Subject: Arc-welding arm for our cell builders

Hello,

We supply robot arms to companies that build welding cells. They bolt the arm to their floor plate, add torch and wire feeder, and sell the cell. We need a floor-mounted six-axis arm for arc welding, about 300 a year. It is a mid-priced product: cost matters, but a cell standing still costs our customers more.

The arm carries 8 kg, with the tool's centre of mass up to 60 mm in front of the flange and 60 mm off its axis. Reach is 1,455 mm from the waist axis to the wrist centre. We need 150°/s at waist, shoulder and elbow, 400°/s at the three wrist axes, at least 300° of waist swing, and ±0.1 mm repeatability.

The floor plates have M16 anchors on a 270 mm square. Keep the base within 550 x 400 mm, sockets included, and the arm under 170 kg so that a small workshop hoist can place it. Tools fit ISO 9409-1-40-4-M6. Our cabinet has six servo drives on 220 V three-phase and a 24 V brake supply. Nobody must be able to swap its plugs.

The cells are full of spatter, weld dust and clamps. The torch hose is 25 mm across and must not catch on the fixtures. The feeder should ride on the arm.

ISO 10218-1 applies. If waist, shoulder or elbow runs away at full speed, reach and payload, the arm itself must stop it.

Cells run two shifts. Routine greasing must not mean taking covers off. After a motor change the fitter must be able to zero the axis in the cell, without measuring equipment. Positions must survive two years without power, because arms sit in stores.

Regards

**Design reasoning**

**Reach and joint loads**

1. **Link lengths.** The shoulder stands 160 mm in front of the waist axis, the lower arm is 625 mm, and the wrist centre lies 635 mm along and 215 mm above the elbow. Stretched: 160 + 625 + √(635² + 215²) = 1,455 mm. With no elbow offset, the elbow's motor and reducer would lie across the hose's path. At 215 mm, the elbow drum (radius 78) and the roll barrel (radius 79) stand one above the other, and the hose runs straight through the barrel.

2. **Gravity, arm stretched level.** I estimate 18 kg for the lower arm, 23 kg for the elbow, 11 kg for the forearm and 4 kg for the wrist.
   - Shoulder: tool 80 N x 1.48 m = 119 N m; with the links, about 505 N m.
   - Elbow: about 170 N m.
   - Bend: 80 N x √(188² + 60²) mm = 15.8 N m, plus up to 2 N m for the wrist itself.
   - Roll: the same with the wrist bent square, plus about 4 N m because the arched forearm's weight lies some 35 mm off the roll axis.
   - Twist: 80 N x 60 mm = 4.8 N m.
   - Waist: no gravity, but about 70 kg m² to accelerate.

**Drives**

3. **Waist, shoulder, elbow: cycloidal reducers, 105 to 1.** One arcminute of play is 0.42 mm at full reach, so ordinary planetary gearboxes lose. One size of motor, 1.5 kW, serves all three joints: 7.2 N m x 105 x 0.8 = 605 N m. The reducers allow 600 N m at waist and shoulder, and 245 N m at the elbow. Each reducer's own bearings carry its joint, so the lower arm bolts on from one side. A forked arm would need a second bearing and a bore in line with it.

4. **Roll: a hollow strain-wave unit, 30 to 1.** A hose on an outside bracket would sweep the clamps. Instead a 50 mm bore runs through the barrel, and beside the 18 mm bundle of wrist cables it leaves 32 mm for the 25 mm hose. The motor must then stand beside the axis. Gears of 35 and 63 teeth, module 1.5, put it 73.5 mm away, which leaves 3.5 mm of plate between the 90 mm bearing seat and the 50 mm motor pilot. The unit gives 30 N m.

5. **Bend and twist: motors in the forearm's root, belts to the wrist.** A 122 mm motor in line with the bend reducer would stand well outside the fork, which is 204 mm wide over its covers. Belts of 3 mm pitch drive two 50 to 1 units. Bend: 0.48 N m x 62.5 x 0.65 = 19 N m. Twist: x 40 = 12 N m, through mitre gears inside the wrist. Bending therefore also turns the twist axis, and the controller must correct for it.

**Cables round a solid waist**

6. **The waist motor stands on its axis.** A hollow joint would need another reducer and a gear stage. The cables roll round the reducer in a circular chain of 125 mm radius inside the 324 mm base drum. This sets the base's width and allows ±170°.

7. **Supply.** Two connector sizes, 16B and 10B, cannot be swapped. One 8.5 Ah cell feeds six encoders at 0.05 mA each: 8.5 Ah / 0.3 mA = 28,000 h, or 39 months.

**Stopping a runaway**

8. **Waist:** a dog on the turret meets a 20 mm steel pin, sized for 410 J, of which 50 J come from a 10 kg feeder. The pin is left soft, so that it bends and does not break.
   **Shoulder and elbow:** 33 mm polyurethane blocks, for 350 J and 165 J without the feeder. Estimated peak forces are 52 and 28 kN. A bent pin or crushed block is renewed.

**Materials**

9. **Iron below, aluminium above.** No drive has to hold up the base or the turret, so they are ductile iron. Everything from the lower arm outward hangs on the shoulder, so its castings are A356. Taken as a plain 103 x 67 mm box with 7 mm walls, the lower arm sees 1,500 N m / 58,000 mm³ = 26 MPa at peak drive torque. Its flute and leaning sides raise that somewhat. In a runaway stop without the feeder at most 52 kN x 115 mm = 6,000 N m passes, four times as much, which is to be tested with the stops.

**Making 300 a year**

- Large housings, gear cap and side covers: sand cast and milled. This volume doesn't pay for pressure dies. It asks for draft, cored rooms with openings, and 2 mm of stock on machined faces.
- In the turret each reducer seat is cut in one set-up with its motor pad; in the forearm both fork bores are cut in one pass.
- Shafts, tubes, bearing cap and tool flange: turned. Roll gears: hobbed and case-hardened.
- Lids, hub covers and motor plates: laser cut. Hose guard: laser cut and folded from 2 mm aluminium. The edges of its ends, square in the model, are rounded by hand for the hose.
- Bought: motors with brakes and absolute encoders, reducers, belts, pulleys, mitre gears, bearings, seals, cable chain, connectors.

**Assembly and service**

1. Fit stop pin and cable chain in the base. Bolt the waist reducer under the turret, lower both on and bolt the carrier from below.
2. Fit the waist motor, then the shoulder's reducer and motor.
3. Bolt on the lower arm with its buffers, then the elbow with its drive.
4. Fit the roll unit, the gear plate with its motor, and the wheel. Slide in the forearm with its hose tube and close the gear cap.
5. Build the wrist between the beams. Fit the wrist motors.
6. Pull in the cables, plug them in and clip them untwisted at mid-range. Close the wrist motors' bay and screw the hose guard on below it, then fit the belts and tension them by sliding the motor plates. Grease, close the covers and zero.

- Each axis has a pair of notches; a plain key drops into both at zero.
- Five nipples with outlets serve the three large joints and the two gear rooms from outside.
- Four M12 threads take lifting eyes.

**Check against the brief**

- 8 kg at 60/60 mm: met on rated torque, without the feeder, except at bend, where it isn't shown. Shoulder 505 of 600 N m, elbow 170 of 245, roll 22 of 30, bend 18 of 19, twist 4.8 of 12. Bend has the least in hand: 1 N m, on an estimated wrist weight and efficiency and without the hose's pull. These have to be measured, and if they use it up, a stronger motor must go in.
- Reach: met, 1,455 mm.
- Speed: to be tested. The axes are geared for 175, 175 and 210°/s, and 450, 450 and 630°/s. The large motors turn at most 3,675 of 5,000 rpm. The small ones need up to 4,690 rpm, which their supplier must confirm. Rated torque of the large motors holds only to 114°/s. At 150°/s the shoulder has 1,500 W / 2.62 rad/s x 0.8 = 458 N m, so there a fully stretched arm relies on short-term torque. The motor's heating over a weld cycle, with the feeder on, has to be worked out.
- Waist swing: met, 340° against 300°.
- Repeatability: to be tested.
- Anchors: met, four 18 mm holes for M16 on a 270 mm square.
- Tool flange: met on its diameters. Screws, dowel and the 25 mm recess fit. The zero notch needs a rim of 63 mm, on which a tool that centres on the outside wouldn't fit, so the front is turned down to the standard's 50 mm. That step is 7.5 mm long and the recess 7.5 mm deep; both lengths are to be checked against the standard.
- Base: met, 477 x 340 mm over sockets and grease outlet, within 550 x 400 mm.
- Mass: about 150 kg estimated; to be weighed.
- 220 V supply, 24 V brakes, plugs that can't be swapped: met by the six motors and the 16B and 10B connectors.
- Hose: met through the barrel, the forearm's neck and the arch. Under the arched forearm it would lie open to the clamps, so a guard carries it there. The guard ends 124 mm from the bend axis, as the back of the wrist swings 96 mm out. From there the hose runs open past the wrist to the torch: partly missed. That free length needs a guide on the wrist, which isn't in the model yet, and has to be tried with it at full bend and twist.
- Feeder: four M6 bosses on the barrel, meant for a feeder of up to 10 kg; to be checked by weighing. The shoulder has 95 N m left, and with the feeder's centre of mass above the bosses 95 / (0.9 m x 9.81) = 10.8 kg. That rests on estimated link weights, and the hose comes on top, with 2 N m for its guard. A 10 kg feeder takes 88 N m and so leaves 5 N m for the hose. If weighing shows more, the shoulder needs a stronger drive before release.
- Spatter and dust: the three large joints and one side of the wrist pivot have lip seals, a skirt covers the roll joint, and outside cable loops have sleeves. The two wrist reducers have no added seal on their output side; to be tested, and lip seals added if dust gets in.
- Runaway stops: provided on all three axes; to be tested with the feeder on. At the waist 10 kg there adds about 50 J. The pin takes 360 J in a bend of 28°, so 360 + 50 = 410 J bend it 32°, and its pocket has room for that. At shoulder and elbow the need is missed with the feeder on, because the blocks' energies leave it out. Those energies, the size of the blocks and the forces on the castings have to be worked out. The model doesn't have such blocks yet, and they must be in before its release. A forearm rolled sideways has a corner 117 mm off the roll axis, which can meet the turret's shoulder lug, 125 mm in radius, at asin((117 + 125 - 215) / 625) = 2.5° before it is parallel to the lower arm. So the elbow folds only to 18°: it touches its block at 16°, squeezes it by 12° in the hardest crash without the feeder and ends 4° before parallel. A fold to 10° would end 4° past parallel, in the turret. The new elbow block must keep to this. The wrist axes have software limits only. The rest of ISO 10218-1 is to be assessed together with the cabinet.
- Greasing: met for the large joints and gear rooms. The waist's nipple lies deep in a 19 mm gap between motor and tray lid, and needs a long, slim nozzle. The strain-wave units have no nipple of their own, so their grease life over two shifts is to be tested; if it is too short, they need nipples too.
- Zeroing: met with the key; its accuracy is to be tested.
- Two years without power: met, 39 months.
- Two shifts: life not shown. That of reducers, bearings, belts and moving cables has to be worked out for the cells' daily work.
- Mid-range cost: not costed; castings and bought parts have to be priced.

design.py (build123d, millimetres) builds the pieces and their assembly, and ends with product, the parts list, where each made piece names the folder of its shop programs. Its other words: bodies: what moves as one, the first standing still; joins: how the copies of a body hold; joints: a tree, each at 0 in the pose drawn; couples: gears, screws, belts and cables; cables: drawn only; order: each copy with the way it comes from, and how far; show: about six seconds of the product at work; stands: false if it is held, hung or bolted down; mounted: what a wall, door or bench holds; carries: the load of its use; yearly: how many are made in a year; spec: the ratings, loads, sizes and flows of such a product; drives: what moves each axis; tools: tool points with their payload. Part 1 of 4:

FILE: design.py
"""Six-axis arc-welding robot: reach 1,455 mm, payload 8 kg."""

import math
from functools import cache
from types import SimpleNamespace as Sizes

from build123d import *


# ---------------------------------------------------------------- axes and pose
SHOULDER_X, SHOULDER_Z = -160, 450
ARM_L = 625  # shoulder to elbow
ROLL_Z = 215  # elbow to roll axis
FOREARM_L = 635  # elbow to wrist centre, along the roll axis
FLANGE_L = 128  # wrist centre to tool face
LEAN, PITCH, ROLL, BEND = 41.5, 4, 32, -12  # lower arm from plumb, forearm from level, roll, bend
SHOULDER_RANGE, FOLD_RANGE = (-150, 70), (18, 180)  # of the lower arm from plumb, and between it and the forearm
WAIST_Z = 188  # flange of the waist motor
MOTOR_Y = -22  # flanges of the shoulder and elbow motors

# ---------------------------------------------------------------- shop standards
STOCK = 2  # on machined faces of castings
DRAFT = 1.2
LEAD = 0.8  # lead-in of bores and spigots
BREAK = 0.3  # cut edges that a hand meets are broken by this much
PLAY = 0.03  # a spigot is this much under its bore
PRESS, SLIP = 0.03, 0.02  # one hole of a dowel is this much under it, and the other this much over
RING_PRESS = 0.02  # an aluminium journal is this much over the bore of its bearing
K5, HUB_PLAY = 0.005, 0.01  # a ground journal is this much over the bore of its bearing, and a ground seat this much under that of its hub
FLOAT = 0.5  # room behind a bearing ring that must be free to slide
PITCHES = {2: 0.4, 3: 0.5, 4: 0.7, 5: 0.8, 6: 1, 8: 1.25, 10: 1.5, 12: 1.75, 16: 1.5}
TAP_DRILL = {3: 2.5, 4: 3.3, 5: 4.2, 6: 5, 8: 6.8, 12: 10.2, 16: 14.5}
CLEAR = {2: 2.4, 3: 3.4, 4: 4.5, 5: 5.5, 6: 6.6, 8: 9, 10: 11, 12: 13.5}
HEADS = {2: (3.8, 1.5), 3: (5.5, 2.5), 4: (7, 3), 5: (8.5, 4), 6: (10, 5), 8: (13, 6), 10: (16, 8), 12: (18, 10)}  # ISO 4762: head, key
SINK = {3: 6.2, 4: 8, 5: 9.5}  # counterbores
SHEET = 2  # lids and covers
CAST_GAP = 4  # between a face that stays as cast and what runs past it

# ---------------------------------------------------------------- motors: z = 0 is the flange, the shaft points to +z
BIG = Sizes(side=130, corner=166, flange=12, notch=22, pilot=110, pilot_h=6, pcd=145, screw=8, stator=108, brake=42, cap=80, cap_l=40, shaft=22, shaft_l=55, key=6, end_screw=6, rotor=66)
MID = Sizes(side=60, corner=80, flange=7, notch=10, pilot=50, pilot_h=3, pcd=70, screw=5, stator=72, brake=32, cap=56, cap_l=24, shaft=14, shaft_l=30, key=5, end_screw=5, rotor=28, sockets=((-8, -92), (8, -116)), lead=-90)
SMALL = Sizes(side=40, corner=54, flange=5, notch=7.6, pilot=30, pilot_h=2.5, pcd=46, screw=4, stator=68, brake=30, cap=38, cap_l=24, shaft=8, shaft_l=25, key=0, end_screw=0, rotor=18, sockets=((0, -90), (0, -106)), lead=0)
SHAFT_STEP = 5  # flange to the shoulder of a motor's shaft
POWER_PLUG, ENCODER_PLUG, NOZZLE = (78, -20, -124), (82, 0, -171), 20  # angled plugs of the 130 mm motor
OUTLET = 2.5  # the small motors' sockets stand this far above the frame
PLUG, PLUG_EAR, PLUG_SCREW_X = (20, 11, 9), (6, 2.5), -7  # their plugs, each held by one M2 screw
TONGUE_X, TONGUES, TONGUE_DEPTH = 3, ((10, 7), (12, 5)), 4  # power and encoder: neither fits the other's socket, or its own turned round
FLAT, FLAT_W = 0.5, 6  # depth of the flat on every 8 mm shaft, and its length on those that are made

# ---------------------------------------------------------------- cycloidal joints, z from the motor's flange
RV60 = Sizes(od=185, pilot=156, pcd=171, screw=8, carrier=130, carrier_pcd=100, carrier_screw=12, washer=(13, 24, 2.5), pocket=125, cover=148, cover_pcd=136)
RV25 = Sizes(od=140, pilot=114, pcd=127, screw=6, carrier=96, carrier_pcd=72, carrier_screw=10, washer=(10.5, 20, 2), pocket=94, cover=118, cover_pcd=106)
RV_RATIO = 105
CASE_SCREWS, CARRIER_SCREWS = 12, 8
WALL_Z, CASE_Z, SEAT_Z, CASE_FLANGE_Z, CASE_END_Z = 20, 22, 44, 64, 82
HUB_Z, CARRIER_Z, DECK_Z = 85, 92, 114  # driven link: its face, the floor of its pilot, the seat of its screws
CASE_THREAD, MOTOR_THREAD = 18, 15  # both blind, so that no grease passes the O-rings
THREAD = {3: 8, 4: 10, 5: 12, 6: 12, 8: 16, 12: 22}  # depth of the other blind threads
INPUT_END_Z = 84
CARRIER_DOWEL = (8, 24)  # ISO 2338; it clocks the carrier to the driven link
DOWEL_SLOT = (2, 14)  # its slot in that link runs along the radius, so that the pilot alone centres the carrier: travel and depth
# Grease goes in on the motor's side of each reducer, and comes out through the carrier and a drilling to the outside of the driven link.
WAIST_PORT_R, PORT_ANGLE, PORT_THREAD = 74, 15, 8  # the waist's nipple stands beside its motor, the others on their drums
VENT_D, VENT_PITCH, VENT_THREAD = 8, 1, 11  # grease outlets, M8 x 1
PLUG_THREAD, PLUG_RING = 16, (16.2, 20, 1.5)  # over the input gear's screw, DIN 908 M16 x 1.5 on a DIN 7603 ring
CORD, GLAND, CARRIER_RING = 2, (1.5, 2.7), 55  # O-rings: cord, depth and width of the groove, bore of the face ring

# ---------------------------------------------------------------- end stops, for full speed, reach and payload (ISO 10218-1)
# Waist, 410 J with a 10 kg feeder: the turret's dog meets a steel pin, which bends 32 degrees over the mouth of its seat at 20 kN and is then renewed.
STOP_X, STOP_D, STOP_Z, STOP_CAP = 188, 20, (80, 171), (28, 20, 3)  # the pin; its rubber cap: diameter, height and crown
STOP_SEAT, STOP_SEAT_Z, STOP_POCKET, STOP_BOSS, STOP_SCREW_Z = 20.1, 120, (26, 64), (40, 72), 100
# Shoulder, 350 J, and elbow, 165 J, both without the feeder: polyurethane blocks, squeezed 20 and 19 mm at 52 and 28 kN against cast shoulders of the lower arm
OVERRUN = 2  # degrees from the end of the range to the first touch
ARM_BUFFER, ELBOW_BUFFER, BUFFER_BACK = (22, 42, 33), (22, 18, 33), 3  # radial, axial, thickness; the steel back that the screw holds
PAD_DRAFT = 2
ARM_DOG = Sizes(angle=42, half=30, r=(104, 138), z=38, root=120, buffer_r=115, buffer_z=61)  # half: from its middle to the face of each buffer
GUSSET = [(144, -20), (144, 0), (144, 20), (90, 43)]  # it ties the dog to the hub: radius, and angle from the dog's middle
GUSSET_Z, DOG_FILLET, DOG_SOLID = 88, 4, 80  # its face, the dog's fillet on it, and the diameter in which the arm is solid under them
LUG = [(95, 0), (124, 0), (124, 14), (96, 48), (84, 48)]  # on the turret: radius, and distance behind the face that is struck
EAR_Z, PEG_Z, PEG_T = (88, 124), 66, 30  # two ears on the elbow hub, each with a peg behind its buffer

# ---------------------------------------------------------------- base
FOOT_FRONT, FOOT_REAR, FOOT_W, FOOT_T = -170, 275, 330, 24
RELIEFS, RELIEF_H = ((-55, 30), (160, 250)), 4  # x ranges between the feet
ANCHOR_PITCH, ANCHOR_D, ANCHOR_SEAT = 270, 18, 32  # M16 anchors
SPOT_FACE = 1.5
WEEPS, WEEP_D = (44, 244, -12), 9  # drain holes in the floor: pitches and x of their middle
DRUM_R, BASE_H, BASE_WALL, BASE_FLOOR = 162, 163, 9, 14
BOX_H, BOX_NECK, BOX_FLARE = 152, (170, 106), 204  # rear box: height, its waist, x where it reaches full width
PEDESTAL_R, WELL_R = 82, 66
VENT_R, VENT_Z, VENT_TUBE, VENT_HOLE = 84, 89, (11, 80), 12  # the waist's grease outlet, and the tube that leads it out through the far side
FOOT_DOWELS, FOOT_DOWEL = [(-100, 145), (100, -145)], (12, 15)  # H7, from beneath, for pins in the floor plate
FOOT_SLOT = (-15, 12, 8)  # in the front edge: y, width, depth
# Four M12 threads take DIN 580 eye bolts, for a four-leg sling on a spreader. With the lower arm 60 degrees back, the forearm 30 degrees from it
# and the brakes on, the centre of mass lies between them, at x = 38
EYE, EYE_BOSS, BASE_EYES, TURRET_EYES = 12, (30, 32), [(232, 122), (232, -122)], [(-10, 143), (-10, -143)]
HATCH_W, HATCH_Z = 284, (38, 134)  # opening behind the connector plate
PLATE_W, PLATE_H, PLATE_T, PLATE_Z = 318, 124, 4, 86  # connector plate
GASKET_T, GASKET_SQUEEZE = 1.5, 0.25
PLATE_SCREWS = [(u, v) for u in (-150, -50, 50, 150) for v in (-55, 55)]
# Bulkhead housings of size 16B and 10B, so that neither of the cabinet's plugs fits the other; pins: diameter, x of their middle, pitches and counts
POWER_SOCKET = Sizes(at=(78, -16), turn=0, cut=(86, 35), holes=(103, 32), pins=((4, -10, 14.6, 9, 3, 3), (1.6, -4, 14.6, 7, 3, 4), (1.6, 22, 4.5, 4.5, 3, 6)))
SIGNAL_SOCKET = Sizes(at=(-28, 0), turn=-90, cut=(65, 35), holes=(83, 32), pins=((1.6, 0, 7, 4.5, 7, 6),))
BATTERY_AT, BATTERY_CUT, BATTERY_HOLES = (78, 28), (58, 32), (70, 26)
BOARD_AT, BOARD, BOARD_HOLES, STANDOFF_D, STANDOFF_H = (-100, 0), (60, 70, 1.6), (52, 62), 4.2, 10
BOARD_HOLE, BOARD_INLET, BOARD_OUTLETS = 3.2, (20, 0), [(-18, 9 * k - 22.5) for k in range(6)]  # first pin of each plug
# The harness rolls round the waist in a circular cable chain, whose bend has 6.5 diameters of the thickest cable
CHAIN = Sizes(r=125, outer=(42, 35), inner=(36, 30), bend=58.5, ends=-25, loop=-130, links=(14, 12), grip=6, foot=(20, 3), foot_holes=32)  # ends and loop are bearings
CHAIN_BRACKET, BRACKET_BEARING, BRACKET_HOLES = (36, 46, 5.8), -37, 26
BRACKET_BOSS, BRACKET_SEAT = 18, 12  # cast bosses for its screws on the turret's floor, and their spot faces
EARTH_AT, BOSS_Z = (118, 72), 30  # the boss on the floor
EARTH_Z, EARTH_SEAT = BOSS_Z - SPOT_FACE, 14
CLIP_BORE, SMALL_CLIP_BORE, CLIP_T, CLIP_EAR = 35, 18, 1.5, 7.5
CLIP_REACH, SMALL_CLIP_REACH = CLIP_BORE / 2 + CLIP_EAR, SMALL_CLIP_BORE / 2 + CLIP_EAR

# ---------------------------------------------------------------- harness: each cable's diameter and its lane in the bundle, across and up
POWER_D, LIGHT_D, SIGNAL_D, BATTERY_D, EARTH_D = 9, 6, 5, 2.5, 3.5
POWER_LANES = [(POWER_D, -4.6, -9.3), (POWER_D, 4.6, -9.3), (POWER_D, -9.2, 0), (LIGHT_D, -1.5, 0), (LIGHT_D, 4.6, 0), (LIGHT_D, 10.7, 0)]  # by axis
SIGNAL_LANES = [(SIGNAL_D, *lane) for lane in ((-11.9, -7.6), (11.9, -7.6), (-7.7, 7.3), (-2.6, 6.2), (2.6, 6.2), (7.7, 6.2))]
EARTH_LANE = (EARTH_D, 0, 12.5)
ARM_MIDDLE, ELBOW_MIDDLE, ROLL_MIDDLE, WRIST_MIDDLE = (0, 4), (-8.8, 2), (-2, 3), (6.5, 3)  # middles of the bundles that go on
FAN, BAY_FAN = 1.5, 1.15  # their spread in the cable entries

# ---------------------------------------------------------------- turret
TURRET_R, TURRET_Z, TURRET_WALL, TRAY_FLOOR = 159, 165, 8, (172, 183)
CHEEK_Y, CHEEK_REAR, SHOULDER_R = (-16, 60), -102, 100
CHEEK_HOLE_AT, CHEEK_HOLE = (-146, 280), 36  # the cheek is a closed box, whose core is held and emptied through both webs
SOLE_X, SOLE_R, SOLE_T = -50, 88, 14  # the floor is this much thicker under the cheek, in front of x and outside the waist motor's seat
PROW = ((178, -160), (400, -238))  # height and x of the prow's front
TRAY_RIM, SLOPE_FOOT, SLOPE_TOP = 250, -25, (-246, 400)
HOOD_X, HOOD_Y, HOOD_Z, HOOD_CHIN = (22, 188), (158, 110), (186, 277), (150, 242)  # rear of the tray
LID_X = 84
LID_SCREWS = [(x, s * y) for x, y in ((96, 127), (181, 103)) for s in (1, -1)]
REEL_PAD, REEL_Y, REEL_HOLES = (-20, 221, 88, 58), 163, (62, 36)  # x, z, length, height
DRAIN_AT, DRAIN = (-133, 227), (56, 14)  # bearing and height; size
DOG_X, DOG_W, DOG_Z, DOG_LEDGE = (-200, -174), 20, (156, 240), (-232, 222)
RISER_AT, HARNESS_HOLE = (124, 10), 44
TRAY_CLIPS, TRAY_BOSS_Z = ((45, 88), (70, -117)), 195

# ---------------------------------------------------------------- lower arm: x along it, y to its back, z as in the joints
ARM_ROWS = [(0, -84, 84, 2), (78, -72, 84, 3), (156, -35, 85, 9), (234, -19, 84, 12), (312, -16, 86, 12), (390, -19, 88, 12), (468, -28, 82, 11), (546, -43, 70, 6), (ARM_L, -55, 50, 2)]  # x, front, back, flute
ARM_Z, ARM_PART, ARM_WALL, ARM_LEAN, ARM_CORNERS = (88, 155), 106, 7, 10, (12, 22)  # faces, parting line, wall, lean of the sides, near and far corners
HUB_TOP = 158
HUBS = ((0, RV60, 95, 76), (ARM_L, RV25, 68, 61))  # x, reducer, radius at the parting and at the cover
HUB_VENT_Z, HUB_VENT_ANGLES = 99, (135, 0)  # grease outlets in the hubs' rims
MARK_PAD, CLIP_PAD, BACK_PAD = (130, -20, 40, 44), (300, 24, 96, 56), (295, 73, 84, 34)  # x, y, length, width
MARK_HOLE, CLIP_PAD_Z, CLIP_PAD_HOLES = (127, -24), 170, 64
ENTRY_HOLE, ENTRY_OFF, ARM_EARTH = 60, 12, (0, 24)  # cable entries in the hub covers, earth screw in the shoulder hub
COVER_SCREWS = 4

# ---------------------------------------------------------------- elbow: origin on its axis, x toward the back
BARREL_X, BARREL_R, BARREL_WALL, BARREL_TAPER = (-238, -67), 79, 8, -124
WEB_Y, WEB_WALL, ELBOW_R = (MOTOR_Y + 2, 40), 8, 78
WEB = [(-232, 150), (-232, 146), (-59, -51), (0, 0), (45, 60), (45, 102), (-48, 102), (-92, 128), (-70, 160), (-110, 190), (-200, 190)]
SHANK = [(84, -170, -17, 37), (110, -196, -20.5, 40.5), (132, -218, -27, 46), (150, -232, -40, 56), (172, -233, -58, 62)]  # the web flares into the barrel: z, front x, near y, far y
SHANK_REAR = -104
WINDOW_AT, WINDOW_D = (-103, 68), 76
MOTOR_BOSS = 20  # round the motor's thread that lies beside the web's hollow
WEB_HOLE_AT, WEB_HOLE, WEB_LANES = (-112, 72), 25, (-4.5, 4.5)  # cable entry for the roll motor
BARREL_CLIP_AT = (-100, 78)  # x and y of the boss for the wrist cables' clip
ELBOW_LUG, ELBOW_DOG = (92, 27, 50, 20), (10, -86, 26, 32)  # x, z, length, height
LUG_Y, DOG_Y, DOG_HOLE = (10, WEB_Y[1]), (6, 62), (12, -88)
TELLTALE = (140, 64, 8)  # drain of the room round the reducer's flange: angle, z and diameter
LEDGE = (-226, 36, 121, 62, 56, 12)  # centre and size
FEEDER_X, FEEDER_Y, FEEDER_D, FEEDER_Z = (-176, -104), 35, 22, 297
BAY_X, BAY_Y, BAY_H = -212, -28, 67  # window for the roll motor
BAY_LIP = [(-60, -111), (-100, -71), (-112, -67), (-126, -73)]  # x and y: its lips end 3 thick along this line
# roll drive
ROLL_UNIT = Sizes(od=126, flange=10, pcd=116, screw=4, screws=12, thread=12, pilot=104, pilot_l=22, output=96, out_z=27, out_pcd=68, out_screw=5, bore=57, input=86, in_z=-27, in_pcd=78, spigot=64, ratio=30)
MODULE, PINION_TEETH, WHEEL_TEETH, BACKLASH, GEAR_W = 1.5, 35, 63, 0.15, 12
GEAR_CENTRES = MODULE * (PINION_TEETH + WHEEL_TEETH) / 2
GEAR_PLATE_T, GEAR_CASE_R = 12, (62, 50)
GEAR_Z = 14  # plate's front to the teeth
TUBE_D, TUBE_FLANGE, TUBE_END_Z, TUBE_PCD, TUBE_SCREWS = 72, 5, 15, 63.5, 6
ROLL_BEARING = (70, 90, 10)
# Its inner ring is pushed on by hand (g5), so that no press force passes through the reducer. The wheel stands clear of the tube's end and clamps the ring.
DRIVE_JOURNAL, CLAMP_GAP = ROLL_BEARING[0] - 0.02, 0.3
PLATE_R, PLATE_ANGLES, DOWEL_ANGLES, DOWEL = 54.5, (22, 100, 260, 338), (60, 300), (5, 16)
CAP_SCREWS = [(56, 0), (-105, 32), (-105, -32), (-38, 51), (-38, -51), (10, 55), (10, -55)]
CAP_H, CAP_FLOOR, CAP_WALL, CAP_ROUND, CAP_SEAT = 45, 35, 10, 16, 32
CAP_NIPPLE, CAP_VENT = (-55, 20), (-75, -25)
# The hose tube is bolted to the forearm and runs in a second bearing, 230 behind the reducer's, so that the two share the tilting moment.
HOSE_D, HOSE_BORE, HOSE_BODY, HOSE_SEAT, HOSE_FLANGE = 55, 50, 55.8, 56, (79, 5, 36)  # the flange: diameter, thickness, height of its flat
HOSE_BEARING, HOSE_SEAL, CAP_BOSS = (HOSE_D, 72, 9), (HOSE_D, 70, 8), (82, 22)  # the boss that holds them: diameter and z of its face
HOSE_END_PLAY, CAP_MOUTH, MOUTH_BUSH = 1, 56, (64, 4)
HOSE_JOURNAL = HOSE_D + 0.025  # m5: the press alone keeps the ring on

# ---------------------------------------------------------------- forearm: origin at the wrist centre, x toward the elbow
FORK_R, FORK_GAP, FORK_FLOOR, FORK_RIM, COVER_T = 54, 62, 67, 94, 8  # nose; y of inner face, belt room's floor, rim
FORK_SIDE = [((235, 97), 200), ((348, 97), 40), ((370, 62), 40), ((370, -12), 24), ((316, -12), 60), ((256, 11), 90)]  # corners and radii
RIM_W, FORK_BOSS = 7, 12
SLOT_X = (135, 217)  # where the slot begins to close, and its end
FORK_SCREWS = [(-45, -14), (24, 52), (121, 69), (202, 84), (279, 90), (363, 38), (344, -5), (240, 13), (113, -18), (20, -43)]
NECK = ((322, 47), (378, 79), 395)  # x and radius of the cone; end of the skirt
NECK_FACE, NECK_T, SKIRT_D, PASSAGE_R, PASSAGE_TOP = 370, 10, 132, 42, 37
BAY = (227, 334, 42, 88, 58)  # motor bay: x, x, z, z, half width
BAY_HATCH, BAY_RECESS, RECESS_STEP = (232, 322, 45), (194, 336, 53), (320, -6)  # under the motors' plugs: x, x, half width; x and z of the recess's rear end
BAY_COVER, BAY_WALL, BAY_BOSS, BAY_SEAT, BAY_ENTRY_HOLE = (214, 334, 50, 34), 4.5, 13, 27, 22  # x, x, half width, depth
BAY_SCREWS = [(222, 42), (222, -42), (280, 0)]
# The hose's guard hangs from the flat underside of the beams; x runs along it from the nose, and z down from the milled seat
HOSE_GUARD = Sizes(x=(110, 298), lug=(160, 205), half=48, wide=67, depth=60, rear=28, seat=2.7)  # rear: depth of its walls' top at the rear end
PIVOT_IN, PIVOT_OUT = 59, 68  # machined faces of each beam
WRIST_MOTOR_Z, MOTOR_PLATE, MOTOR_PLATE_SLOTS, MOTOR_PLATE_THREAD, MOTOR_WINDOW = 65, (74, 42, 4), 60, 7.5, 48
BELT_PITCH, BELT_W, BEND_BELT, TWIST_BELT = 3, 9, (200, 30, 24), (237, 24, 30)  # teeth of belt, wrist pulley, motor pulley
PULLEY_Y, PULLEY_HUB, PULLEY_L = 76.5, 7.5, 20.2

# ---------------------------------------------------------------- wrist: origin at its centre, the tool toward -x
WRIST_X, WRIST_Y, WRIST_Z, WRIST_WALL = (-78, 82), 57, 46, 6
COLLAR_D, COLLAR_X, NOSE_D, NOSE_L = 90, -90, 80, 22
FLANGE_D, TOOL_STEP, TOOL_PCD, TOOL_RECESS, TOOL_SCREW, TOOL_DOWEL = 63, (50, 7.5), 40, (25, 7.5), 6, 6  # step, bolt circle, recess and dowel for ISO 9409-1-40-4-M6
# inside the wrist
WRIST_UNIT = Sizes(od=78, flange=8, pcd=70, screws=8, thread=9, body=60, output=52, out_z=24, out_pcd=36, spigot=20, shaft=8, shaft_l=26, ratio=50)
TWIST_SEAT_X = -82.5
SIDE_RECESS, SIDE_WALL = 62, (37, 44)
SLEEVE_PILOT, SLEEVE_FLANGE, SLEEVE_PCD, SLEEVE_SCREWS, SLEEVE_Y = 46, 59, 53, 6, (38, 50, 62, 73)  # y of the inner bearing, the flange's back, the shoulder and the end
PIVOT_BEARING, BEVEL_BEARING, TWIST_BEARING = (30, 42, 7), (8, 19, 6), (15, 35, 11)
PIVOT_SEAL, BEVEL_SEAL = (32, 45, 6), (10, 22, 7)  # one keeps weld dust from the pivot, the other keeps grease from the belt
CAP_END_Y, CAP_FLANGE = 54, 8
MITRE = Sizes(teeth=20, face=6, back=28, front=12, hub=24, screw_z=23)
BULKHEAD_X, TWIST_BORE, TWIST_SHAFT_D, TWIST_SHAFT_END, TWIST_SCREW_X = (-52, -38), 50, 20, -81, -73
TWIST_NOSE = 11  # it bears on the collar of the reducer's input, and so sets the depth of the mitre gear
WRIST_DOWEL, WRIST_DOWEL_AT = (3, 10), (0, -WRIST_UNIT.out_pcd / 2)  # clocks each output
OUTPUT_WASHER = (3.2, 7, 0.5)  # under the heads that would bear on the casting
WRIST_NIPPLE_X, WRIST_VENT_X = -22, 60  # on the underside
WRIST_COVER_SCREWS = (98, 76)

# ---------------------------------------------------------------- frames
WAIST = Pos(0, 0, WAIST_Z) * Rot(0, 0, -90) * Rot(180, 0, 0)
SHOULDER = Pos(SHOULDER_X, MOTOR_Y, SHOULDER_Z) * Rot(-90, 0, 0)
ARM = SHOULDER * Rot(0, 0, LEAN - 90)
ELBOW = Pos(SHOULDER_X + ARM_L * math.sin(math.radians(LEAN)), 0, SHOULDER_Z + ARM_L * math.cos(math.radians(LEAN))) * Rot(0, PITCH, 0)
FOREARM = ELBOW * Pos(-FOREARM_L, 0, ROLL_Z) * Rot(ROLL, 0, 0)
WRIST = FOREARM * Rot(0, BEND, 0)
FORWARD = Location(Plane((0, 0, 0), (0, -1, 0), (-1, 0, 0)))  # z along -x
BACKWARD = Location(Plane((0, 0, 0), (0, 1, 0), (1, 0, 0)))  # z along +x
NEAR, FAR = Rot(90, 0, 0), Rot(-90, 0, 0)  # z along -y, z along +y
FLIP = Rot(180, 0, 0)
ELBOW_JOINT = Pos(0, MOTOR_Y, 0) * FAR  # in the elbow
ROLL_SEAT = Pos(BARREL_X[0], 0, ROLL_Z) * FORWARD
GEAR_SEAT = Pos(BARREL_X[1], 0, ROLL_Z) * BACKWARD
HATCH = Pos(FOOT_REAR, 0, PLATE_Z) * BACKWARD
VENT = Pos(0, VENT_R, VENT_Z) * FAR
STOP_SCREW = Pos(STOP_X + STOP_BOSS[0] / 2, 0, STOP_SCREW_Z) * BACKWARD
CHAIN_FOOT = Rot(0, 0, CHAIN.ends) * Pos(CHAIN.r, CHAIN.foot[0] / 2, BASE_FLOOR)
BRACKET, BRACKET_TOP = (Rot(0, 0, BRACKET_BEARING) * Pos(CHAIN.r, 0, z) for z in TRAY_FLOOR)
SOCKET_PLACES = [Pos(*size.at) * Rot(0, 0, size.turn) for size in (POWER_SOCKET, SIGNAL_SOCKET)]  # in the connector plate
HUB_FRAMES = (Location(), Pos(ARM_L, 0, 0) * Rot(0, 0, 180))  # in the lower arm
HUB_VENTS = [Pos(x, 0, HUB_VENT_Z) * Rot(0, 0, angle) * Pos(r, 0, 0) * BACKWARD for (x, rv, r, top), angle in zip(HUBS, HUB_VENT_ANGLES)]
SHOULDER_PORT, ELBOW_PORT = (joint * Rot(0, 0, PORT_ANGLE) * Pos(r, 0, WALL_Z) * BACKWARD for joint, r in ((SHOULDER, SHOULDER_R), (ELBOW_JOINT, ELBOW_R)))
WEB_ENTRY = Pos(WEB_HOLE_AT[0], WEB_Y[1] - WEB_WALL, WEB_HOLE_AT[1]) * FAR
BARREL_CLIP = Pos(*BARREL_CLIP_AT, ROLL_Z - SMALL_CLIP_REACH) * FAR
LUG_CLIP = Pos(ELBOW_LUG[0] + ELBOW_LUG[2] / 2, sum(LUG_Y) / 2, ELBOW_LUG[1]) * BACKWARD * Rot(0, 0, 240)  # for the elbow motor's cables
DOG_FACE = Pos(DOG_HOLE[0], DOG_Y[0], DOG_HOLE[1]) * NEAR
TELLTALE_PLACE = ELBOW_JOINT * Rot(0, 0, TELLTALE[0]) * Pos(ELBOW_R, 0, TELLTALE[1]) * BACKWARD
BAY_FACE = Pos(0, 0, PASSAGE_TOP) * FLIP  # in the forearm
BAY_ENTRY = Pos(BAY_COVER[1], 0, -STOCK) * Rot(0, -DRAFT, 0) * Pos(-BAY_WALL, 0, BAY_COVER[3] / 2 + STOCK) * BACKWARD  # in the bay's cover
WRIST_UNDERSIDE = Pos(0, 0, -WRIST_Z) * FLIP

# ---------------------------------------------------------------- zero notches: place in the piece, radii of the round and the open end, width and depth
# A key drops into both notches of an axis when the waist is straight, the lower arm plumb, the forearm level and upright, and the wrist in line with it.
WAIST_ZERO, WAIST_KEY, KEY = Rot(0, 0, 185.5), 8, 4
ZERO = Sizes(
    base=(WAIST_ZERO * Pos(0, 0, BASE_H), 157, 172, WAIST_KEY), turret=(WAIST_ZERO * Pos(0, 0, TURRET_Z) * FLIP, 157, 166, WAIST_KEY),
    cheek=(SHOULDER * Rot(0, 0, 180) * Pos(0, 0, CASE_END_Z), 90, 104, KEY), shoulder_hub=(Rot(0, 0, -90) * Pos(0, 0, HUB_Z) * FLIP, 86, 99, KEY),
    elbow_hub=(Pos(ARM_L, 0, HUB_Z) * FLIP, 60, 72, KEY), drum=(ELBOW_JOINT * Rot(0, 0, -90) * Pos(0, 0, CASE_END_Z), 67, 82, KEY),
    barrel=(ROLL_SEAT * Rot(0, 0, 180), 68, 84, KEY), skirt=(Pos(NECK[2], 0, 0) * BACKWARD, 62, 84, KEY),
    fork=(Pos(-FORK_R, 0, 0) * FORWARD * Rot(0, 0, 180), 66, 58, KEY), wrist=(Pos(0, WRIST_Y, 0) * FAR * Rot(0, 0, 180), 44, 80, KEY),
    nose=(Pos(0, 0, NOSE_L) * Rot(0, 0, -90), 27, 44, KEY), flange=(Rot(0, 0, -90) * FLIP, 26, 35, KEY))


# ================================================================ features
def rod(d, z0, z1, mode=Mode.ADD):
    """A cylinder from z0 to z1 at each current location."""
    with Locations((0, 0, (z0 + z1) / 2)):
        Cylinder(d / 2, abs(z1 - z0), mode=mode)


def bore(d, z0, z1):
    rod(d, z0, z1, Mode.SUBTRACT)


def block(x0, x1, y0, y1, z0, z1, mode=Mode.ADD):
    with Locations(((x0 + x1) / 2, (y0 + y1) / 2, (z0 + z1) / 2)):
        Box(abs(x1 - x0), abs(y1 - y0), abs(z1 - z0), mode=mode)


def half_section(*points):
    """(radius, z) points, to revolve about Z."""
    with BuildSketch(Plane.XZ) as section:
        Polygon(*points, align=None)
    return section.sketch


@cache
def turned(*points):
    with BuildPart() as solid:
        revolve(half_section(*points), Axis.Z)
    return solid.part


def tapped(d, depth=None):
    """A blind thread, down from each current location, with its tap drill running on."""
    depth = depth or THREAD[d]
    r, end = TAP_DRILL[d] / 2, -depth - 2 * PITCHES[d]
    add(turned((0, 0), (d / 2, 0), (d / 2, -depth), (r, -depth), (r, end), (0, end - 0.36 * r)), mode=Mode.SUBTRACT)


def seat(d, z0, z1):
    """A bore from its mouth at z0 to z1, with a lead-in."""
    r, way = d / 2, math.copysign(LEAD, z1 - z0)
    add(turned((0, z0), (r + LEAD, z0), (r, z0 + way), (r, z1), (0, z1)), mode=Mode.SUBTRACT)


def zero_notch(place, r0, r1, width):
    with Locations(place):
        block(r0, r1, -width / 2, width / 2, -width, 1, Mode.SUBTRACT)
        with Locations((r0, 0)):
            bore(width, -width, 1)


def vent(depth):
    """A grease outlet, down from each current location."""
    bore(VENT_D, -VENT_THREAD, 1)
    bore(VENT_D - VENT_PITCH, -depth, 0)


def circle(pcd, count, start=None):
    """Points of a bolt circle; they straddle the axes unless a start is given."""
    start = 180 / count if start is None else start
    return [polar(pcd / 2, start + 360 * k / count) for k in range(count)]


def polar(r, angle):
    return r * math.cos(math.radians(angle)), r * math.sin(math.radians(angle))


def corners(w, h, x=0, y=0):
    return [(x + i * w / 2, y + j * h / 2) for i in (1, -1) for j in (1, -1)]


def tangent(point, r, side):
    """Where a line from the point touches a circle about the origin."""
    return polar(r, math.degrees(math.atan2(point[1], point[0]) + side * math.acos(r / math.hypot(*point))))


def nearest(shapes, point):
    return min(shapes, key=lambda s: (s.center() - Vector(point)).length)


def reducer_seat(rv, mouth):
    """The pad, pilot and threads of a motor, and the pilot, seat and threads of its reducer's case."""
    bore(rv.od + 2, SEAT_Z, mouth)
    seat(rv.pilot, SEAT_Z, WALL_Z)
    bore(BIG.pilot, -STOCK, WALL_Z)
    add(turned((0, 0), (BIG.pilot / 2 + LEAD, 0), (BIG.pilot / 2, LEAD / math.tan(math.radians(30))), (0, WALL_Z)), mode=Mode.SUBTRACT)  # lead-in for the O-ring
    bore(BIG.corner + 6, -2 * STOCK, 0)
    with Locations(FLIP), Locations(*circle(BIG.pcd, 4)):
        tapped(BIG.screw, MOTOR_THREAD)
    with Locations((0, 0, SEAT_Z)), Locations(*circle(rv.pcd, CASE_SCREWS, 0)):
        tapped(rv.screw, CASE_THREAD)


def port_depth(rv, drum):
    return drum - rv.pilot / 2 + 4


def grease_port(rv, drum):
    """From the outside of a drum into the room between motor and reducer."""
    r, end = TAP_DRILL[6] / 2, -port_depth(rv, drum)
    add(turned((0, 0), (3, 0), (3, -PORT_THREAD), (r, -PORT_THREAD), (r, end), (0, end - 0.6 * r)), mode=Mode.SUBTRACT)


@cache
def dowel_slot():
    with BuildPart() as slot:
        with BuildSketch():
            SlotCenterToCenter(DOWEL_SLOT[0], CARRIER_DOWEL[0] + SLIP)
        extrude(amount=DOWEL_SLOT[1])
    return slot.part


def carrier_seat(rv):
    """The pilot, screw holes and dowel slot for a reducer's carrier, and the way to the input gear's screw."""
    seat(rv.carrier, HUB_Z, CARRIER_Z)
    bore(PLUG_THREAD, CARRIER_Z, DECK_Z)
    with Locations(*circle(rv.carrier_pcd, CARRIER_SCREWS)):
        bore(CLEAR[rv.carrier_screw], CARRIER_Z, DECK_Z)
    with Locations((rv.carrier_pcd / 2, 0, CARRIER_Z)):
        add(dowel_slot(), mode=Mode.SUBTRACT)


@cache
def motor_pad(z0, z1):
    with BuildPart() as pad:
        with BuildSketch(Plane.XY.offset(z0)):
            Rectangle(BIG.side + 8, BIG.side + 8)
            Circle(BIG.corner / 2 + 2, mode=Mode.INTERSECT)
        extrude(amount=z1 - z0)
        chamfer(pad.edges().group_by(Axis.Z)[0], STOCK + LEAD)  # the edge is still broken once the pad is faced
    return pad.part


# ================================================================ base
CHAIN_SCREWS, BRACKET_SCREWS = circle(CHAIN.foot_holes, 2, 0), circle(BRACKET_HOLES, 2, 90)


def box_plan(z, inset=0):
    x, y = BOX_NECK
    side = [(60, y - inset), (x + inset / 2, y - inset), (BOX_FLARE + inset / 2, FOOT_W / 2 - inset), (FOOT_REAR + (-inset if inset else 20), FOOT_W / 2 - inset)]
    with BuildSketch(Plane.XY.offset(z)) as plan:
        Polygon(*[(a, -b) for a, b in side], *side[::-1], align=None)
        fillet([v for v in plan.vertices() if 100 < v.X < 250], 14)
    return plan.sketch


@cache
def base_skin():
    with BuildPart() as skin:
        with BuildSketch(Plane.XY.offset(-STOCK)) as foot:
            with Locations(((FOOT_FRONT + FOOT_REAR + 20) / 2, 0)):
                Rectangle(FOOT_REAR + 20 - FOOT_FRONT, FOOT_W)
            fillet(foot.vertices().group_by(Axis.X)[0], 14)
        extrude(amount=FOOT_T + STOCK, taper=DRAFT)
        extrude(box_plan(-STOCK), amount=BOX_H + STOCK, taper=DRAFT)
        fillet(skin.edges().group_by(Axis.Z)[-1], 4)
        with BuildSketch(Plane.XY.offset(FOOT_T - 1)):
            Circle(DRUM_R)
            with Locations((FOOT_FRONT + 21, 0)):
                RectangleRounded(40, 44, 5)  # front rib
            RectangleRounded(92, 2 * (DRUM_R + 1.5), 8)  # flats for the name plates
        extrude(amount=BASE_H + STOCK - FOOT_T + 1, taper=DRAFT)
        block(FOOT_REAR + STOCK, FOOT_REAR + 30, -200, 200, -10, 200, Mode.SUBTRACT)
        with BuildSketch(Plane.XY.offset(BOX_H)):  # room for the stop pin to bend
            with Locations((STOP_X, 0)):
                SlotOverall(STOP_POCKET[1], STOP_POCKET[0], rotation=90)
        extrude(amount=STOP_SEAT_Z - BOX_H, taper=PAD_DRAFT, mode=Mode.SUBTRACT)
    return skin.part


@cache
def base_room():
    """The ring in which the harness rolls, and the connector box."""
    top = WAIST_Z - HUB_Z + STOCK
    with BuildPart() as room:
        with Locations((0, 0, BASE_FLOOR)):
            Cone(DRUM_R - BASE_WALL, DRUM_R - BASE_WALL - 3, BASE_H + STOCK - BASE_FLOOR, align=(Align.CENTER, Align.CENTER, Align.MIN))
        extrude(box_plan(BASE_FLOOR, BASE_WALL + 1), amount=BOX_H - BASE_WALL - BASE_FLOOR)
        with BuildSketch(Plane(HATCH).offset(STOCK)):
            RectangleRounded(HATCH_W, HATCH_Z[1] - HATCH_Z[0], 12)
        extrude(amount=-2 * BASE_WALL)
        revolve(half_section((0, 0), (PEDESTAL_R + 14, 0), (PEDESTAL_R + 14, BASE_FLOOR), (PEDESTAL_R + 8, BASE_FLOOR + 7), (PEDESTAL_R, top), (0, top)), Axis.Z, mode=Mode.SUBTRACT)
        with Locations(EARTH_AT):
            bore(20, 0, BOSS_Z)
        with Locations(*BASE_EYES):
            bore(EYE_BOSS[0], BOX_H - EYE_BOSS[1], BOX_H)
        with Locations((STOP_X, 0)):
            bore(*STOP_BOSS, BOX_H)
        with BuildSketch(Plane.XY.offset(BOX_H)):
            with Locations((STOP_X, 0)):
                SlotOverall(STOP_POCKET[1] + 2 * BASE_WALL, STOP_POCKET[0] + 2 * BASE_WALL, rotation=90)
        extrude(amount=STOP_SEAT_Z - BASE_WALL - BOX_H, mode=Mode.SUBTRACT)
    return room.part


@cache
def base_casting():
    with BuildPart() as casting:
        add(base_skin())
        add(base_room(), mode=Mode.SUBTRACT)
        with BuildSketch(Plane.XY.offset(-STOCK)):
            for x0, x1 in RELIEFS:
                with Locations(((x0 + x1) / 2, 0)):
                    Rectangle(x1 - x0, FOOT_W + 40)
        extrude(amount=RELIEF_H + STOCK, taper=15, mode=Mode.SUBTRACT)
        deck = WAIST_Z - DECK_Z - STOCK
        revolve(half_section((0, -STOCK), (WELL_R + 14, -STOCK), (WELL_R + 1, deck - 4), (WELL_R - 3, deck), (0, deck)), Axis.Z, mode=Mode.SUBTRACT)
    return casting.part


def make_base():
    with BuildPart() as base:
        add(base_casting())
        block(-200, 300, -200, 200, -STOCK, 0, Mode.SUBTRACT)
        block(FOOT_REAR, FOOT_REAR + STOCK, -200, 200, 0, 200, Mode.SUBTRACT)
        bore(2 * DRUM_R + 30, BASE_H, BASE_H + STOCK)
        with Locations(WAIST):
            bore(2 * PEDESTAL_R + 8, HUB_Z - STOCK, HUB_Z)
            bore(RV60.pocket, DECK_Z, DECK_Z + STOCK + 1)
            carrier_seat(RV60)
        with Locations(*corners(ANCHOR_PITCH, ANCHOR_PITCH)):
            bore(ANCHOR_D, 0, FOOT_T)
            bore(ANCHOR_SEAT, FOOT_T - SPOT_FACE, FOOT_T)
        with Locations(VENT):
            vent(VENT_R)
            bore(VENT_HOLE, VENT_TUBE[1] / 2, VENT_TUBE[1])
        with Locations(*FOOT_DOWELS):
            bore(FOOT_DOWEL[0], 0, FOOT_DOWEL[1])
        y, width, depth = FOOT_SLOT
        with BuildSketch():
            with Locations((FOOT_FRONT, y)):
                SlotOverall(2 * depth, width)
        extrude(amount=FOOT_T, mode=Mode.SUBTRACT)
        zero_notch(*ZERO.base)
        with Locations(EARTH_AT):
            bore(EARTH_SEAT, EARTH_Z, BOSS_Z)  # left bare
        with Locations(*corners(*WEEPS)):
            bore(WEEP_D, 0, BASE_FLOOR)
        with Locations((STOP_X, 0)):
            bore(STOP_SEAT, STOP_Z[0], STOP_SEAT_Z)
        with Locations(STOP_SCREW):
            bore(6, -STOP_BOSS[0] / 2, 0)
        with Locations(*[(*p, BOX_H) for p in BASE_EYES]):
            tapped(EYE)
        with Locations(CHAIN_FOOT), Locations(*CHAIN_SCREWS):
            tapped(4)
        with Locations((*EARTH_AT, EARTH_Z)):
            tapped(5)
        with Locations(HATCH), Locations(*PLATE_SCREWS):
            bore(5, -BASE_WALL - 2, 0)
    return base.part


def make_stop_pin():
    with BuildPart() as pin:
        rod(STOP_D, 0, STOP_Z[1] - STOP_Z[0])
        chamfer(pin.edges().filter_by(GeomType.CIRCLE), LEAD)
    return pin.part


def plate_blank():
    with BuildSketch() as blank:
        RectangleRounded(PLATE_W, PLATE_H, 6)
        with Locations(*PLATE_SCREWS):
            Circle(CLEAR[5] / 2, mode=Mode.SUBTRACT)
    return blank.sketch


SOCKET_SCREWS = [tuple((place * Pos(*p)).position)[:2] for place, size in zip(SOCKET_PLACES, (POWER_SOCKET, SIGNAL_SOCKET)) for p in corners(*size.holes)]
BATTERY_SCREWS = corners(*BATTERY_HOLES, *BATTERY_AT)
BOARD_SCREWS = corners(*BOARD_HOLES, *BOARD_AT)


def make_connector_plate():
    with BuildPart() as plate:
        with BuildSketch():
            add(plate_blank())
            for place, size in zip(SOCKET_PLACES, (POWER_SOCKET, SIGNAL_SOCKET)):
                with Locations(place):
                    RectangleRounded(*size.cut, 2, mode=Mode.SUBTRACT)
            with Locations(BATTERY_AT):
                RectangleRounded(*BATTERY_CUT, 3, mode=Mode.SUBTRACT)
        extrude(amount=PLATE_T)
        with Locations(*SOCKET_SCREWS, *BATTERY_SCREWS):
            bore(4, 0, PLATE_T)
        with Locations(*BOARD_SCREWS):
            bore(STANDOFF_D, 0, PLATE_T)
    return plate.part


def make_gasket():
    with BuildPart() as gasket:
        with BuildSketch():
            add(plate_blank())
            RectangleRounded(HATCH_W, HATCH_Z[1] - HATCH_Z[0], 12, mode=Mode.SUBTRACT)
        extrude(amount=GASKET_T)
    return gasket.part


def make_battery_board():
    with BuildPart() as board:
        with BuildSketch():
            Rectangle(*BOARD[:2])
            with Locations(*corners(*BOARD_HOLES)):
                Circle(BOARD_HOLE / 2, mode=Mode.SUBTRACT)
        extrude(amount=BOARD[2])
    return board.part


# ================================================================ turret
def prow_plan(z, nose, inset=0):
    """The round tray, drawn out in front to the oval prow that carries the shoulder."""
    r = TURRET_R - inset
    with BuildSketch(Plane.XY.offset(z)) as plan:
        with BuildLine():
            EllipticalCenterArc((0, 0), -nose - inset, r, start_angle=90, arc_size=180)
            ThreePointArc((0, -r), (r, 0), (0, r))
        make_face()
    return plan.sketch


def hood(inset=0):
    """The rear of the tray, over the harness."""
    (x0, x1), (y0, y1), (z0, z1) = HOOD_X, HOOD_Y, HOOD_Z
    with BuildPart() as solid:
        with BuildSketch(Plane.XY.offset(z0 + inset)) as plan:
            Polygon((x0 - inset, inset - y0), (x1 - inset, inset - y1), (x1 - inset, y1 - inset), (x0 - inset, y0 - inset), align=None)
            fillet(plan.vertices().group_by(Axis.X)[-1], 12 - inset)
        extrude(amount=z1 - z0)
        with BuildSketch(Plane.XZ):
            Polygon((HOOD_CHIN[0] - inset, z0), (x1 + 1, z0), (x1 + 1, HOOD_CHIN[1] + 2 * inset), align=None)
        extrude(amount=y0, both=True, mode=Mode.SUBTRACT)
    return solid.part


@cache
def turret_casting():
    near, far = CHEEK_Y
    (z0, nose0), (z1, nose1) = PROW
    with BuildPart() as tray_room:
        loft([prow_plan(z, nose, TURRET_WALL) for z, nose in PROW], ruled=True)
        block(-300, 300, -300, 300, 0, TRAY_FLOOR[1], Mode.SUBTRACT)
        add(hood(TURRET_WALL))
        with BuildSketch(Plane.XY.offset(TRAY_FLOOR[1])):  # the sole of the cheek
            with Locations((SOLE_X, 0)):
                Rectangle(300, 400, align=(Align.MAX, Align.CENTER))
            Circle(SOLE_R, mode=Mode.SUBTRACT)
        extrude(amount=SOLE_T, mode=Mode.SUBTRACT)
        with Locations(*LID_SCREWS):
            bore(16, HOOD_Z[1] - 18, HOOD_Z[1] + 20)
        with Locations(*TRAY_CLIPS):
            bore(20, TRAY_FLOOR[1], TRAY_BOSS_Z)
        with Locations(BRACKET_TOP), Locations(*BRACKET_SCREWS):
            bore(BRACKET_BOSS, 0, STOCK)
        with Locations(*TURRET_EYES):  # these bosses stand on the floor, through which they are fed in casting
            bore(EYE_BOSS[0], TRAY_FLOOR[1], TRAY_RIM)
    with BuildPart() as drum:
        with Locations(SHOULDER):
            rod(2 * SHOULDER_R, near - MOTOR_Y, far - MOTOR_Y + STOCK)
        fillet(drum.edges().filter_by(GeomType.CIRCLE).sort_by(Axis.Y)[0], 7)
    with BuildPart() as turret:
        loft([prow_plan(z, nose) for z, nose in PROW], ruled=True)
        with BuildSketch(Plane.XZ):  # the rim falls from the shoulder to the sides
            Polygon(SLOPE_TOP, (SLOPE_FOOT, TRAY_RIM), (200, TRAY_RIM), (200, z1 + 1), (SLOPE_TOP[0], z1 + 1), align=None)
        extrude(amount=200, both=True, mode=Mode.SUBTRACT)
        block(-300, 0, far, 200, TRAY_RIM, z1, Mode.SUBTRACT)  # room for the lower arm
        rod(2 * DRUM_R - 1, TURRET_Z, z0 + 1)
        add(hood())
        x, z, length, height = REEL_PAD
        block(x - length / 2, x + length / 2, -REEL_Y, REEL_Y, z - height / 2, z + height / 2)
        add(tray_room.part, mode=Mode.SUBTRACT)
        bore(2 * (TURRET_R - BASE_WALL), TURRET_Z, TRAY_FLOOR[0])
        for y in (near, far - TURRET_WALL):  # the two webs of the cheek
            with BuildSketch(Plane.XZ.offset(-y)):
                Polygon((nose0 + 4 + y * y / 300, z0), (CHEEK_REAR, z0), (CHEEK_REAR, z1), (nose1 + 4 + y * y / 200, z1), align=None)
            extrude(amount=-TURRET_WALL)
        block(CHEEK_REAR - TURRET_WALL, CHEEK_REAR, near, far, z0, z1)  # its rear wall
        with Locations(Pos(CHEEK_HOLE_AT[0], 0, CHEEK_HOLE_AT[1]) * FAR):
            bore(CHEEK_HOLE, near, far)
        add(drum.part)
        for lean, sense in zip(SHOULDER_RANGE, (-1, 1)):  # shoulder stops
            with BuildSketch(Plane(SHOULDER * Rot(0, 0, lean + ARM_DOG.angle + sense * (ARM_DOG.half + OVERRUN) - 90)).offset(ARM_DOG.z)):
                Polygon(*[(r, sense * behind) for r, behind in LUG[::sense]], align=None)
            extrude(amount=HUB_Z - CAST_GAP - ARM_DOG.z)
        block(*DOG_X, -DOG_W / 2, DOG_W / 2, *DOG_Z)  # waist stop
        block(DOG_X[0], nose0 + 4, -DOG_W / 2, DOG_W / 2, z0, DOG_Z[1])
        block(DOG_LEDGE[0], DOG_X[0], -DOG_W / 2, DOG_W / 2, DOG_LEDGE[1], DOG_Z[1])
        with Locations(WAIST):
            rod(2 * SHOULDER_R, WAIST_Z - TRAY_FLOOR[1] + 1, SEAT_Z + STOCK)
            with Locations((0, -WAIST_PORT_R)):
                rod(18, -STOCK, WALL_Z)
        with Locations(WAIST, SHOULDER):
            add(motor_pad(-STOCK, WALL_Z))
            bore(BIG.pilot - 2 * STOCK, -STOCK, WALL_Z + STOCK)
            bore(RV60.pilot - 2 * STOCK, WALL_Z + STOCK, SEAT_Z + STOCK)
            bore(RV60.od + 2 - 2 * STOCK, SEAT_Z + STOCK, CASE_END_Z + STOCK)
        with Locations(RISER_AT):
            bore(HARNESS_HOLE, TURRET_Z, HOOD_Z[0] + 20)
        with BuildSketch(Plane(Rot(0, 0, DRAIN_AT[0]) * Pos(TURRET_R, 0, DRAIN_AT[1]) * BACKWARD)):
            Ellipse(DRAIN[0] / 2, DRAIN[1] / 2)
        extrude(amount=25, both=True, mode=Mode.SUBTRACT)
        block(0, 200, -200, 200, HOOD_Z[1], HOOD_Z[1] + 30, Mode.SUBTRACT)
    return turret.part


REEL_SCREWS = [Pos(x, s * REEL_Y, z) * (FAR if s > 0 else NEAR) for s in (-1, 1) for x, z in corners(*REEL_HOLES, *REEL_PAD[:2])]


def make_turret():
    with BuildPart() as turret:
        add(turret_casting())
        with Locations(WAIST):
            bore(2 * SHOULDER_R + 4, SEAT_Z, SEAT_Z + STOCK)
            with Locations((0, -WAIST_PORT_R)):
                bore(6, -STOCK, WALL_Z + STOCK)
        with Locations(SHOULDER):
            bore(2 * SHOULDER_R + 4, CASE_END_Z, CASE_END_Z + STOCK)
        with Locations(WAIST, SHOULDER):
            reducer_seat(RV60, CASE_END_Z)
        with Locations(SHOULDER_PORT):
            grease_port(RV60, SHOULDER_R)
        with Locations(*[(*p, HOOD_Z[1]) for p in LID_SCREWS]):
            tapped(4)
        with Locations(*[(*p, TRAY_BOSS_Z) for p in TRAY_CLIPS]):
            tapped(5)
        with Locations(*[(*p, TRAY_RIM) for p in TURRET_EYES]):
            tapped(EYE)
        with Locations(BRACKET_TOP), Locations(*BRACKET_SCREWS):
            bore(BRACKET_SEAT, 0, STOCK)
            bore(CLEAR[5], TRAY_FLOOR[0] - TRAY_FLOOR[1], 0)
        with Locations(*REEL_SCREWS):
            bore(6, -26, 0)
        zero_notch(*ZERO.turret)
        zero_notch(*ZERO.cheek)
    return turret.part


def make_tray_lid():
    (x0, x1), (y0, y1) = HOOD_X, HOOD_Y
    front = y0 + (y1 - y0) * (LID_X - x0) / (x1 - x0)
    with BuildPart() as lid:
        with BuildSketch() as plan:
            Polygon((LID_X, -front), (x1, -y1), (x1, y1), (LID_X, front), align=None)
            fillet(plan.vertices().group_by(Axis.X)[-1], 12)
            fillet(plan.vertices().group_by(Axis.X)[0], 3)
            with Locations(*LID_SCREWS):
                Circle(CLEAR[4] / 2, mode=Mode.SUBTRACT)
        extrude(amount=SHEET)
    return lid.part

# ================================================================ lower arm
def buffer_seat(turn, r, z, sense):
    """The middle of a drafted flank that looks toward sense * y of the turn, with z pointing out of it."""
    return turn * Pos(r, 0, z) * Rot(-sense * (90 + PAD_DRAFT), 0, 0)


def dog_plan():
    """The shoulder's dog at the parting line; each flank lies a buffer's thickness behind a radius."""
    behind = ARM_BUFFER[2] - (ARM_PART - ARM_DOG.buffer_z) * math.tan(math.radians(PAD_DRAFT))
    inner, outer = ([polar(r, ARM_DOG.angle + s * (ARM_DOG.half - math.degrees(math.asin(behind / r)))) for s in (-1, 0, 1)] for r in ARM_DOG.r)
    return [*outer, *inner[::-1]]


def ear(fold, r, sense):
    """An ear of the elbow hub, laid out where the elbow's dog ends its travel: the outlines of ear and peg, the buffer's seat and a hole for the fixture."""
    turn = Pos(ARM_L, 0) * Rot(0, 0, fold - sense * OVERRUN + 90) * Pos(0, -ELBOW_DOG[0] - sense * (ELBOW_DOG[2] / 2 + ELBOW_BUFFER[2]))
    z, half = PEG_Z + 2 + ELBOW_BUFFER[1] / 2, ELBOW_BUFFER[0] / 2 + 2
    flank = (ARM_PART - z) * math.tan(math.radians(PAD_DRAFT))
    placed = lambda *points: [tuple((turn * Pos(x, sense * y)).position)[:2] for x, y in points][::sense]
    peg = [(r - 17, flank), (r - 26, -PEG_T), (r, -PEG_T), (r + half, flank)]
    return Sizes(plate=placed((45, 45), (15, 0), *peg[1:]), peg=placed(*peg), seat=buffer_seat(turn, r, z, sense), hole=placed((r - 29, -6))[0])


EARS = [ear(FOLD_RANGE[0], 90, 1), ear(FOLD_RANGE[1], 93, -1)]
DOG_SEATS = [buffer_seat(Rot(0, 0, ARM_DOG.angle + s * ARM_DOG.half) * Pos(0, -s * ARM_BUFFER[2]), ARM_DOG.buffer_r, ARM_DOG.buffer_z, s) for s in (-1, 1)]
BUFFER_SEATS = [*DOG_SEATS, *[e.seat for e in EARS]]


def arm_section(x, front, back, flute, inset=0):
    """Widest at the parting line, fluted on the near face, with round corners."""
    y0, y1, z0, z1 = front + inset, back - inset, ARM_Z[0] + inset, ARM_Z[1] - inset
    near, far, dip = [(y0 + 0.5, z0), (y1 - 0.5, z0)], [(y1 - ARM_LEAN, z1), (y0 + ARM_LEAN, z1)], ((y0 + y1) / 2, z0 + flute)
    with BuildSketch(Plane.YZ.offset(x)) as section:
        Polygon(near[0], dip, near[1], (y1, ARM_PART), *far, (y0, ARM_PART), align=None)
        for points, r in ((near, ARM_CORNERS[0] - inset), (far, ARM_CORNERS[1] - inset), ([dip], 40 + inset)):
            fillet([nearest(section.vertices(), (*p, 0)) for p in points], r)
    return section.sketch


def arm_pad(x, y, length, width, z):
    """A drafted pad that rises from the parting line to z."""
    with BuildPart() as pad:
        with BuildSketch(Plane.XY.offset(ARM_PART)) as plan:
            with Locations((x, y)):
                RectangleRounded(length, width, 8)
        extrude(amount=z - ARM_PART, taper=PAD_DRAFT)
        extrude(plan.sketch, amount=math.copysign(3, ARM_PART - z), taper=30)
    return pad.part


def arm_boss(points, near, far):
    """It is widest at the parting line, and drafted to both its faces."""
    with BuildPart() as boss:
        for z in (near, far):
            with BuildSketch(Plane.XY.offset(ARM_PART)):
                Polygon(*points, align=None)
            extrude(amount=z - ARM_PART, taper=PAD_DRAFT)
    return boss.part


def arm_dog():
    with BuildPart() as dog:
        add(arm_boss(dog_plan(), ARM_DOG.z - STOCK, ARM_DOG.root))
        add(arm_boss([(0, 0), *[polar(r, ARM_DOG.angle + angle) for r, angle in GUSSET]], GUSSET_Z, ARM_DOG.root))
        gusset_face = dog.faces().filter_by(Plane.XY).sort_by(Axis.Z)[1]
        fillet(gusset_face.inner_wires()[0].edges(), DOG_FILLET)
    return dog.part


@cache
def arm_skin():
    with BuildPart() as skin:
        loft([arm_section(*row) for row in ARM_ROWS])
        for x, rv, r, top in HUBS:
            with Locations((x, 0)):
                add(turned((0, HUB_Z - STOCK), (r - 1, HUB_Z - STOCK), (r, ARM_PART), (r - (r - top) / 4, ARM_PART + 28), (top, HUB_TOP + STOCK), (0, HUB_TOP + STOCK)))
        add(arm_pad(*MARK_PAD, HUB_Z))
        add(arm_pad(*CLIP_PAD, CLIP_PAD_Z))
        add(arm_pad(*BACK_PAD, ARM_Z[0] + 7))
        add(arm_dog())
        for e in EARS:
            add(arm_boss(e.plate, *EAR_Z))
            add(arm_boss(e.peg, PEG_Z, ARM_PART + 4))
    return skin.part


@cache
def arm_room():
    """The hollow that leads the harness from hub to hub."""
    with BuildPart() as room:
        loft([arm_section(*row, ARM_WALL) for row in ARM_ROWS])
        for x, rv, r, top in HUBS:
            with Locations((x, 0)):
                bore(2 * r - 4, 0, DECK_Z + STOCK)
        with BuildSketch(Plane.XY.offset(DECK_Z)):  # the hubs keep their rims, but for a doorway
            for x, rv, r, top in HUBS:
                with Locations((x, 0)):
                    Circle(r - 2)
            with Locations((ARM_L / 2, 0)):
                Rectangle(ARM_L, 64, mode=Mode.SUBTRACT)
        extrude(amount=HUB_TOP - DECK_Z, mode=Mode.SUBTRACT)
        for x, rv, r, top in HUBS:
            with Locations((x, 0)):
                rod(rv.pocket - 2 * STOCK, DECK_Z + STOCK, HUB_TOP + STOCK)
        with Locations(MARK_HOLE):
            bore(22, 0, HUB_Z + 24)
        with Locations(polar(sum(ARM_DOG.r) / 2, ARM_DOG.angle)):  # solid under the dog
            bore(DOG_SOLID, 0, ARM_DOG.root)
    return room.part


@cache
def arm_casting():
    with BuildPart() as casting:
        add(arm_skin())
        add(arm_room(), mode=Mode.SUBTRACT)
    return casting.part


CLIP_PAD_SCREWS = [(CLIP_PAD[0] + s * CLIP_PAD_HOLES / 2, CLIP_PAD[1]) for s in (-1, 1)]
FIXTURE_HOLES = [MARK_HOLE, *[e.hole for e in EARS]]


def make_lower_arm():
    with BuildPart() as arm:
        add(arm_casting())
        block(0, 200, 0, 200, 0, ARM_DOG.z, Mode.SUBTRACT)
        for (x, rv, r, top), hub, outlet in zip(HUBS, HUB_FRAMES, HUB_VENTS):
            with Locations(outlet):
                vent(r)
            with Locations(hub):
                bore(2 * r, HUB_Z - STOCK, HUB_Z)
                bore(2 * r, HUB_TOP, HUB_TOP + STOCK)
                bore(rv.pocket, DECK_Z, HUB_TOP)
                carrier_seat(rv)
                with Locations((0, 0, HUB_TOP)), Locations(*circle(rv.cover_pcd, COVER_SCREWS)):
                    tapped(4)
        with Locations((*ARM_EARTH, DECK_Z)):
            tapped(5)
        with Locations(*FIXTURE_HOLES):
            bore(TAP_DRILL[8], HUB_Z, HUB_TOP)
        with Locations(Pos(*MARK_HOLE, HUB_Z) * FLIP):
            tapped(8)
        with Locations(*BUFFER_SEATS):
            tapped(5)
        zero_notch(*ZERO.shoulder_hub)
        zero_notch(*ZERO.elbow_hub)
        with Locations(*[(*at, CLIP_PAD_Z) for at in CLIP_PAD_SCREWS]):
            tapped(6)
    return arm.part


def hub_cover(rv):
    with BuildPart() as cover:
        with BuildSketch():
            Circle(rv.cover / 2)
            with Locations((-ENTRY_OFF, 0)):
                Circle(ENTRY_HOLE / 2, mode=Mode.SUBTRACT)
            with Locations(*circle(rv.cover_pcd, COVER_SCREWS)):
                Circle(CLEAR[4] / 2, mode=Mode.SUBTRACT)
        extrude(amount=SHEET)
    return cover.part


def make_shoulder_hub_cover():
    return hub_cover(RV60)


def make_elbow_hub_cover():
    return hub_cover(RV25)


# ================================================================ elbow
def web_outline(y):
    with BuildSketch(Plane.XZ.offset(-y)) as outline:
        Polygon(*WEB, align=None)
        fillet(nearest(outline.vertices(), WEB[6]), 50)
        fillet(nearest(outline.vertices(), WEB[7]), 18)
        fillet(nearest(outline.vertices(), WEB[5]), 6)
    return outline.sketch
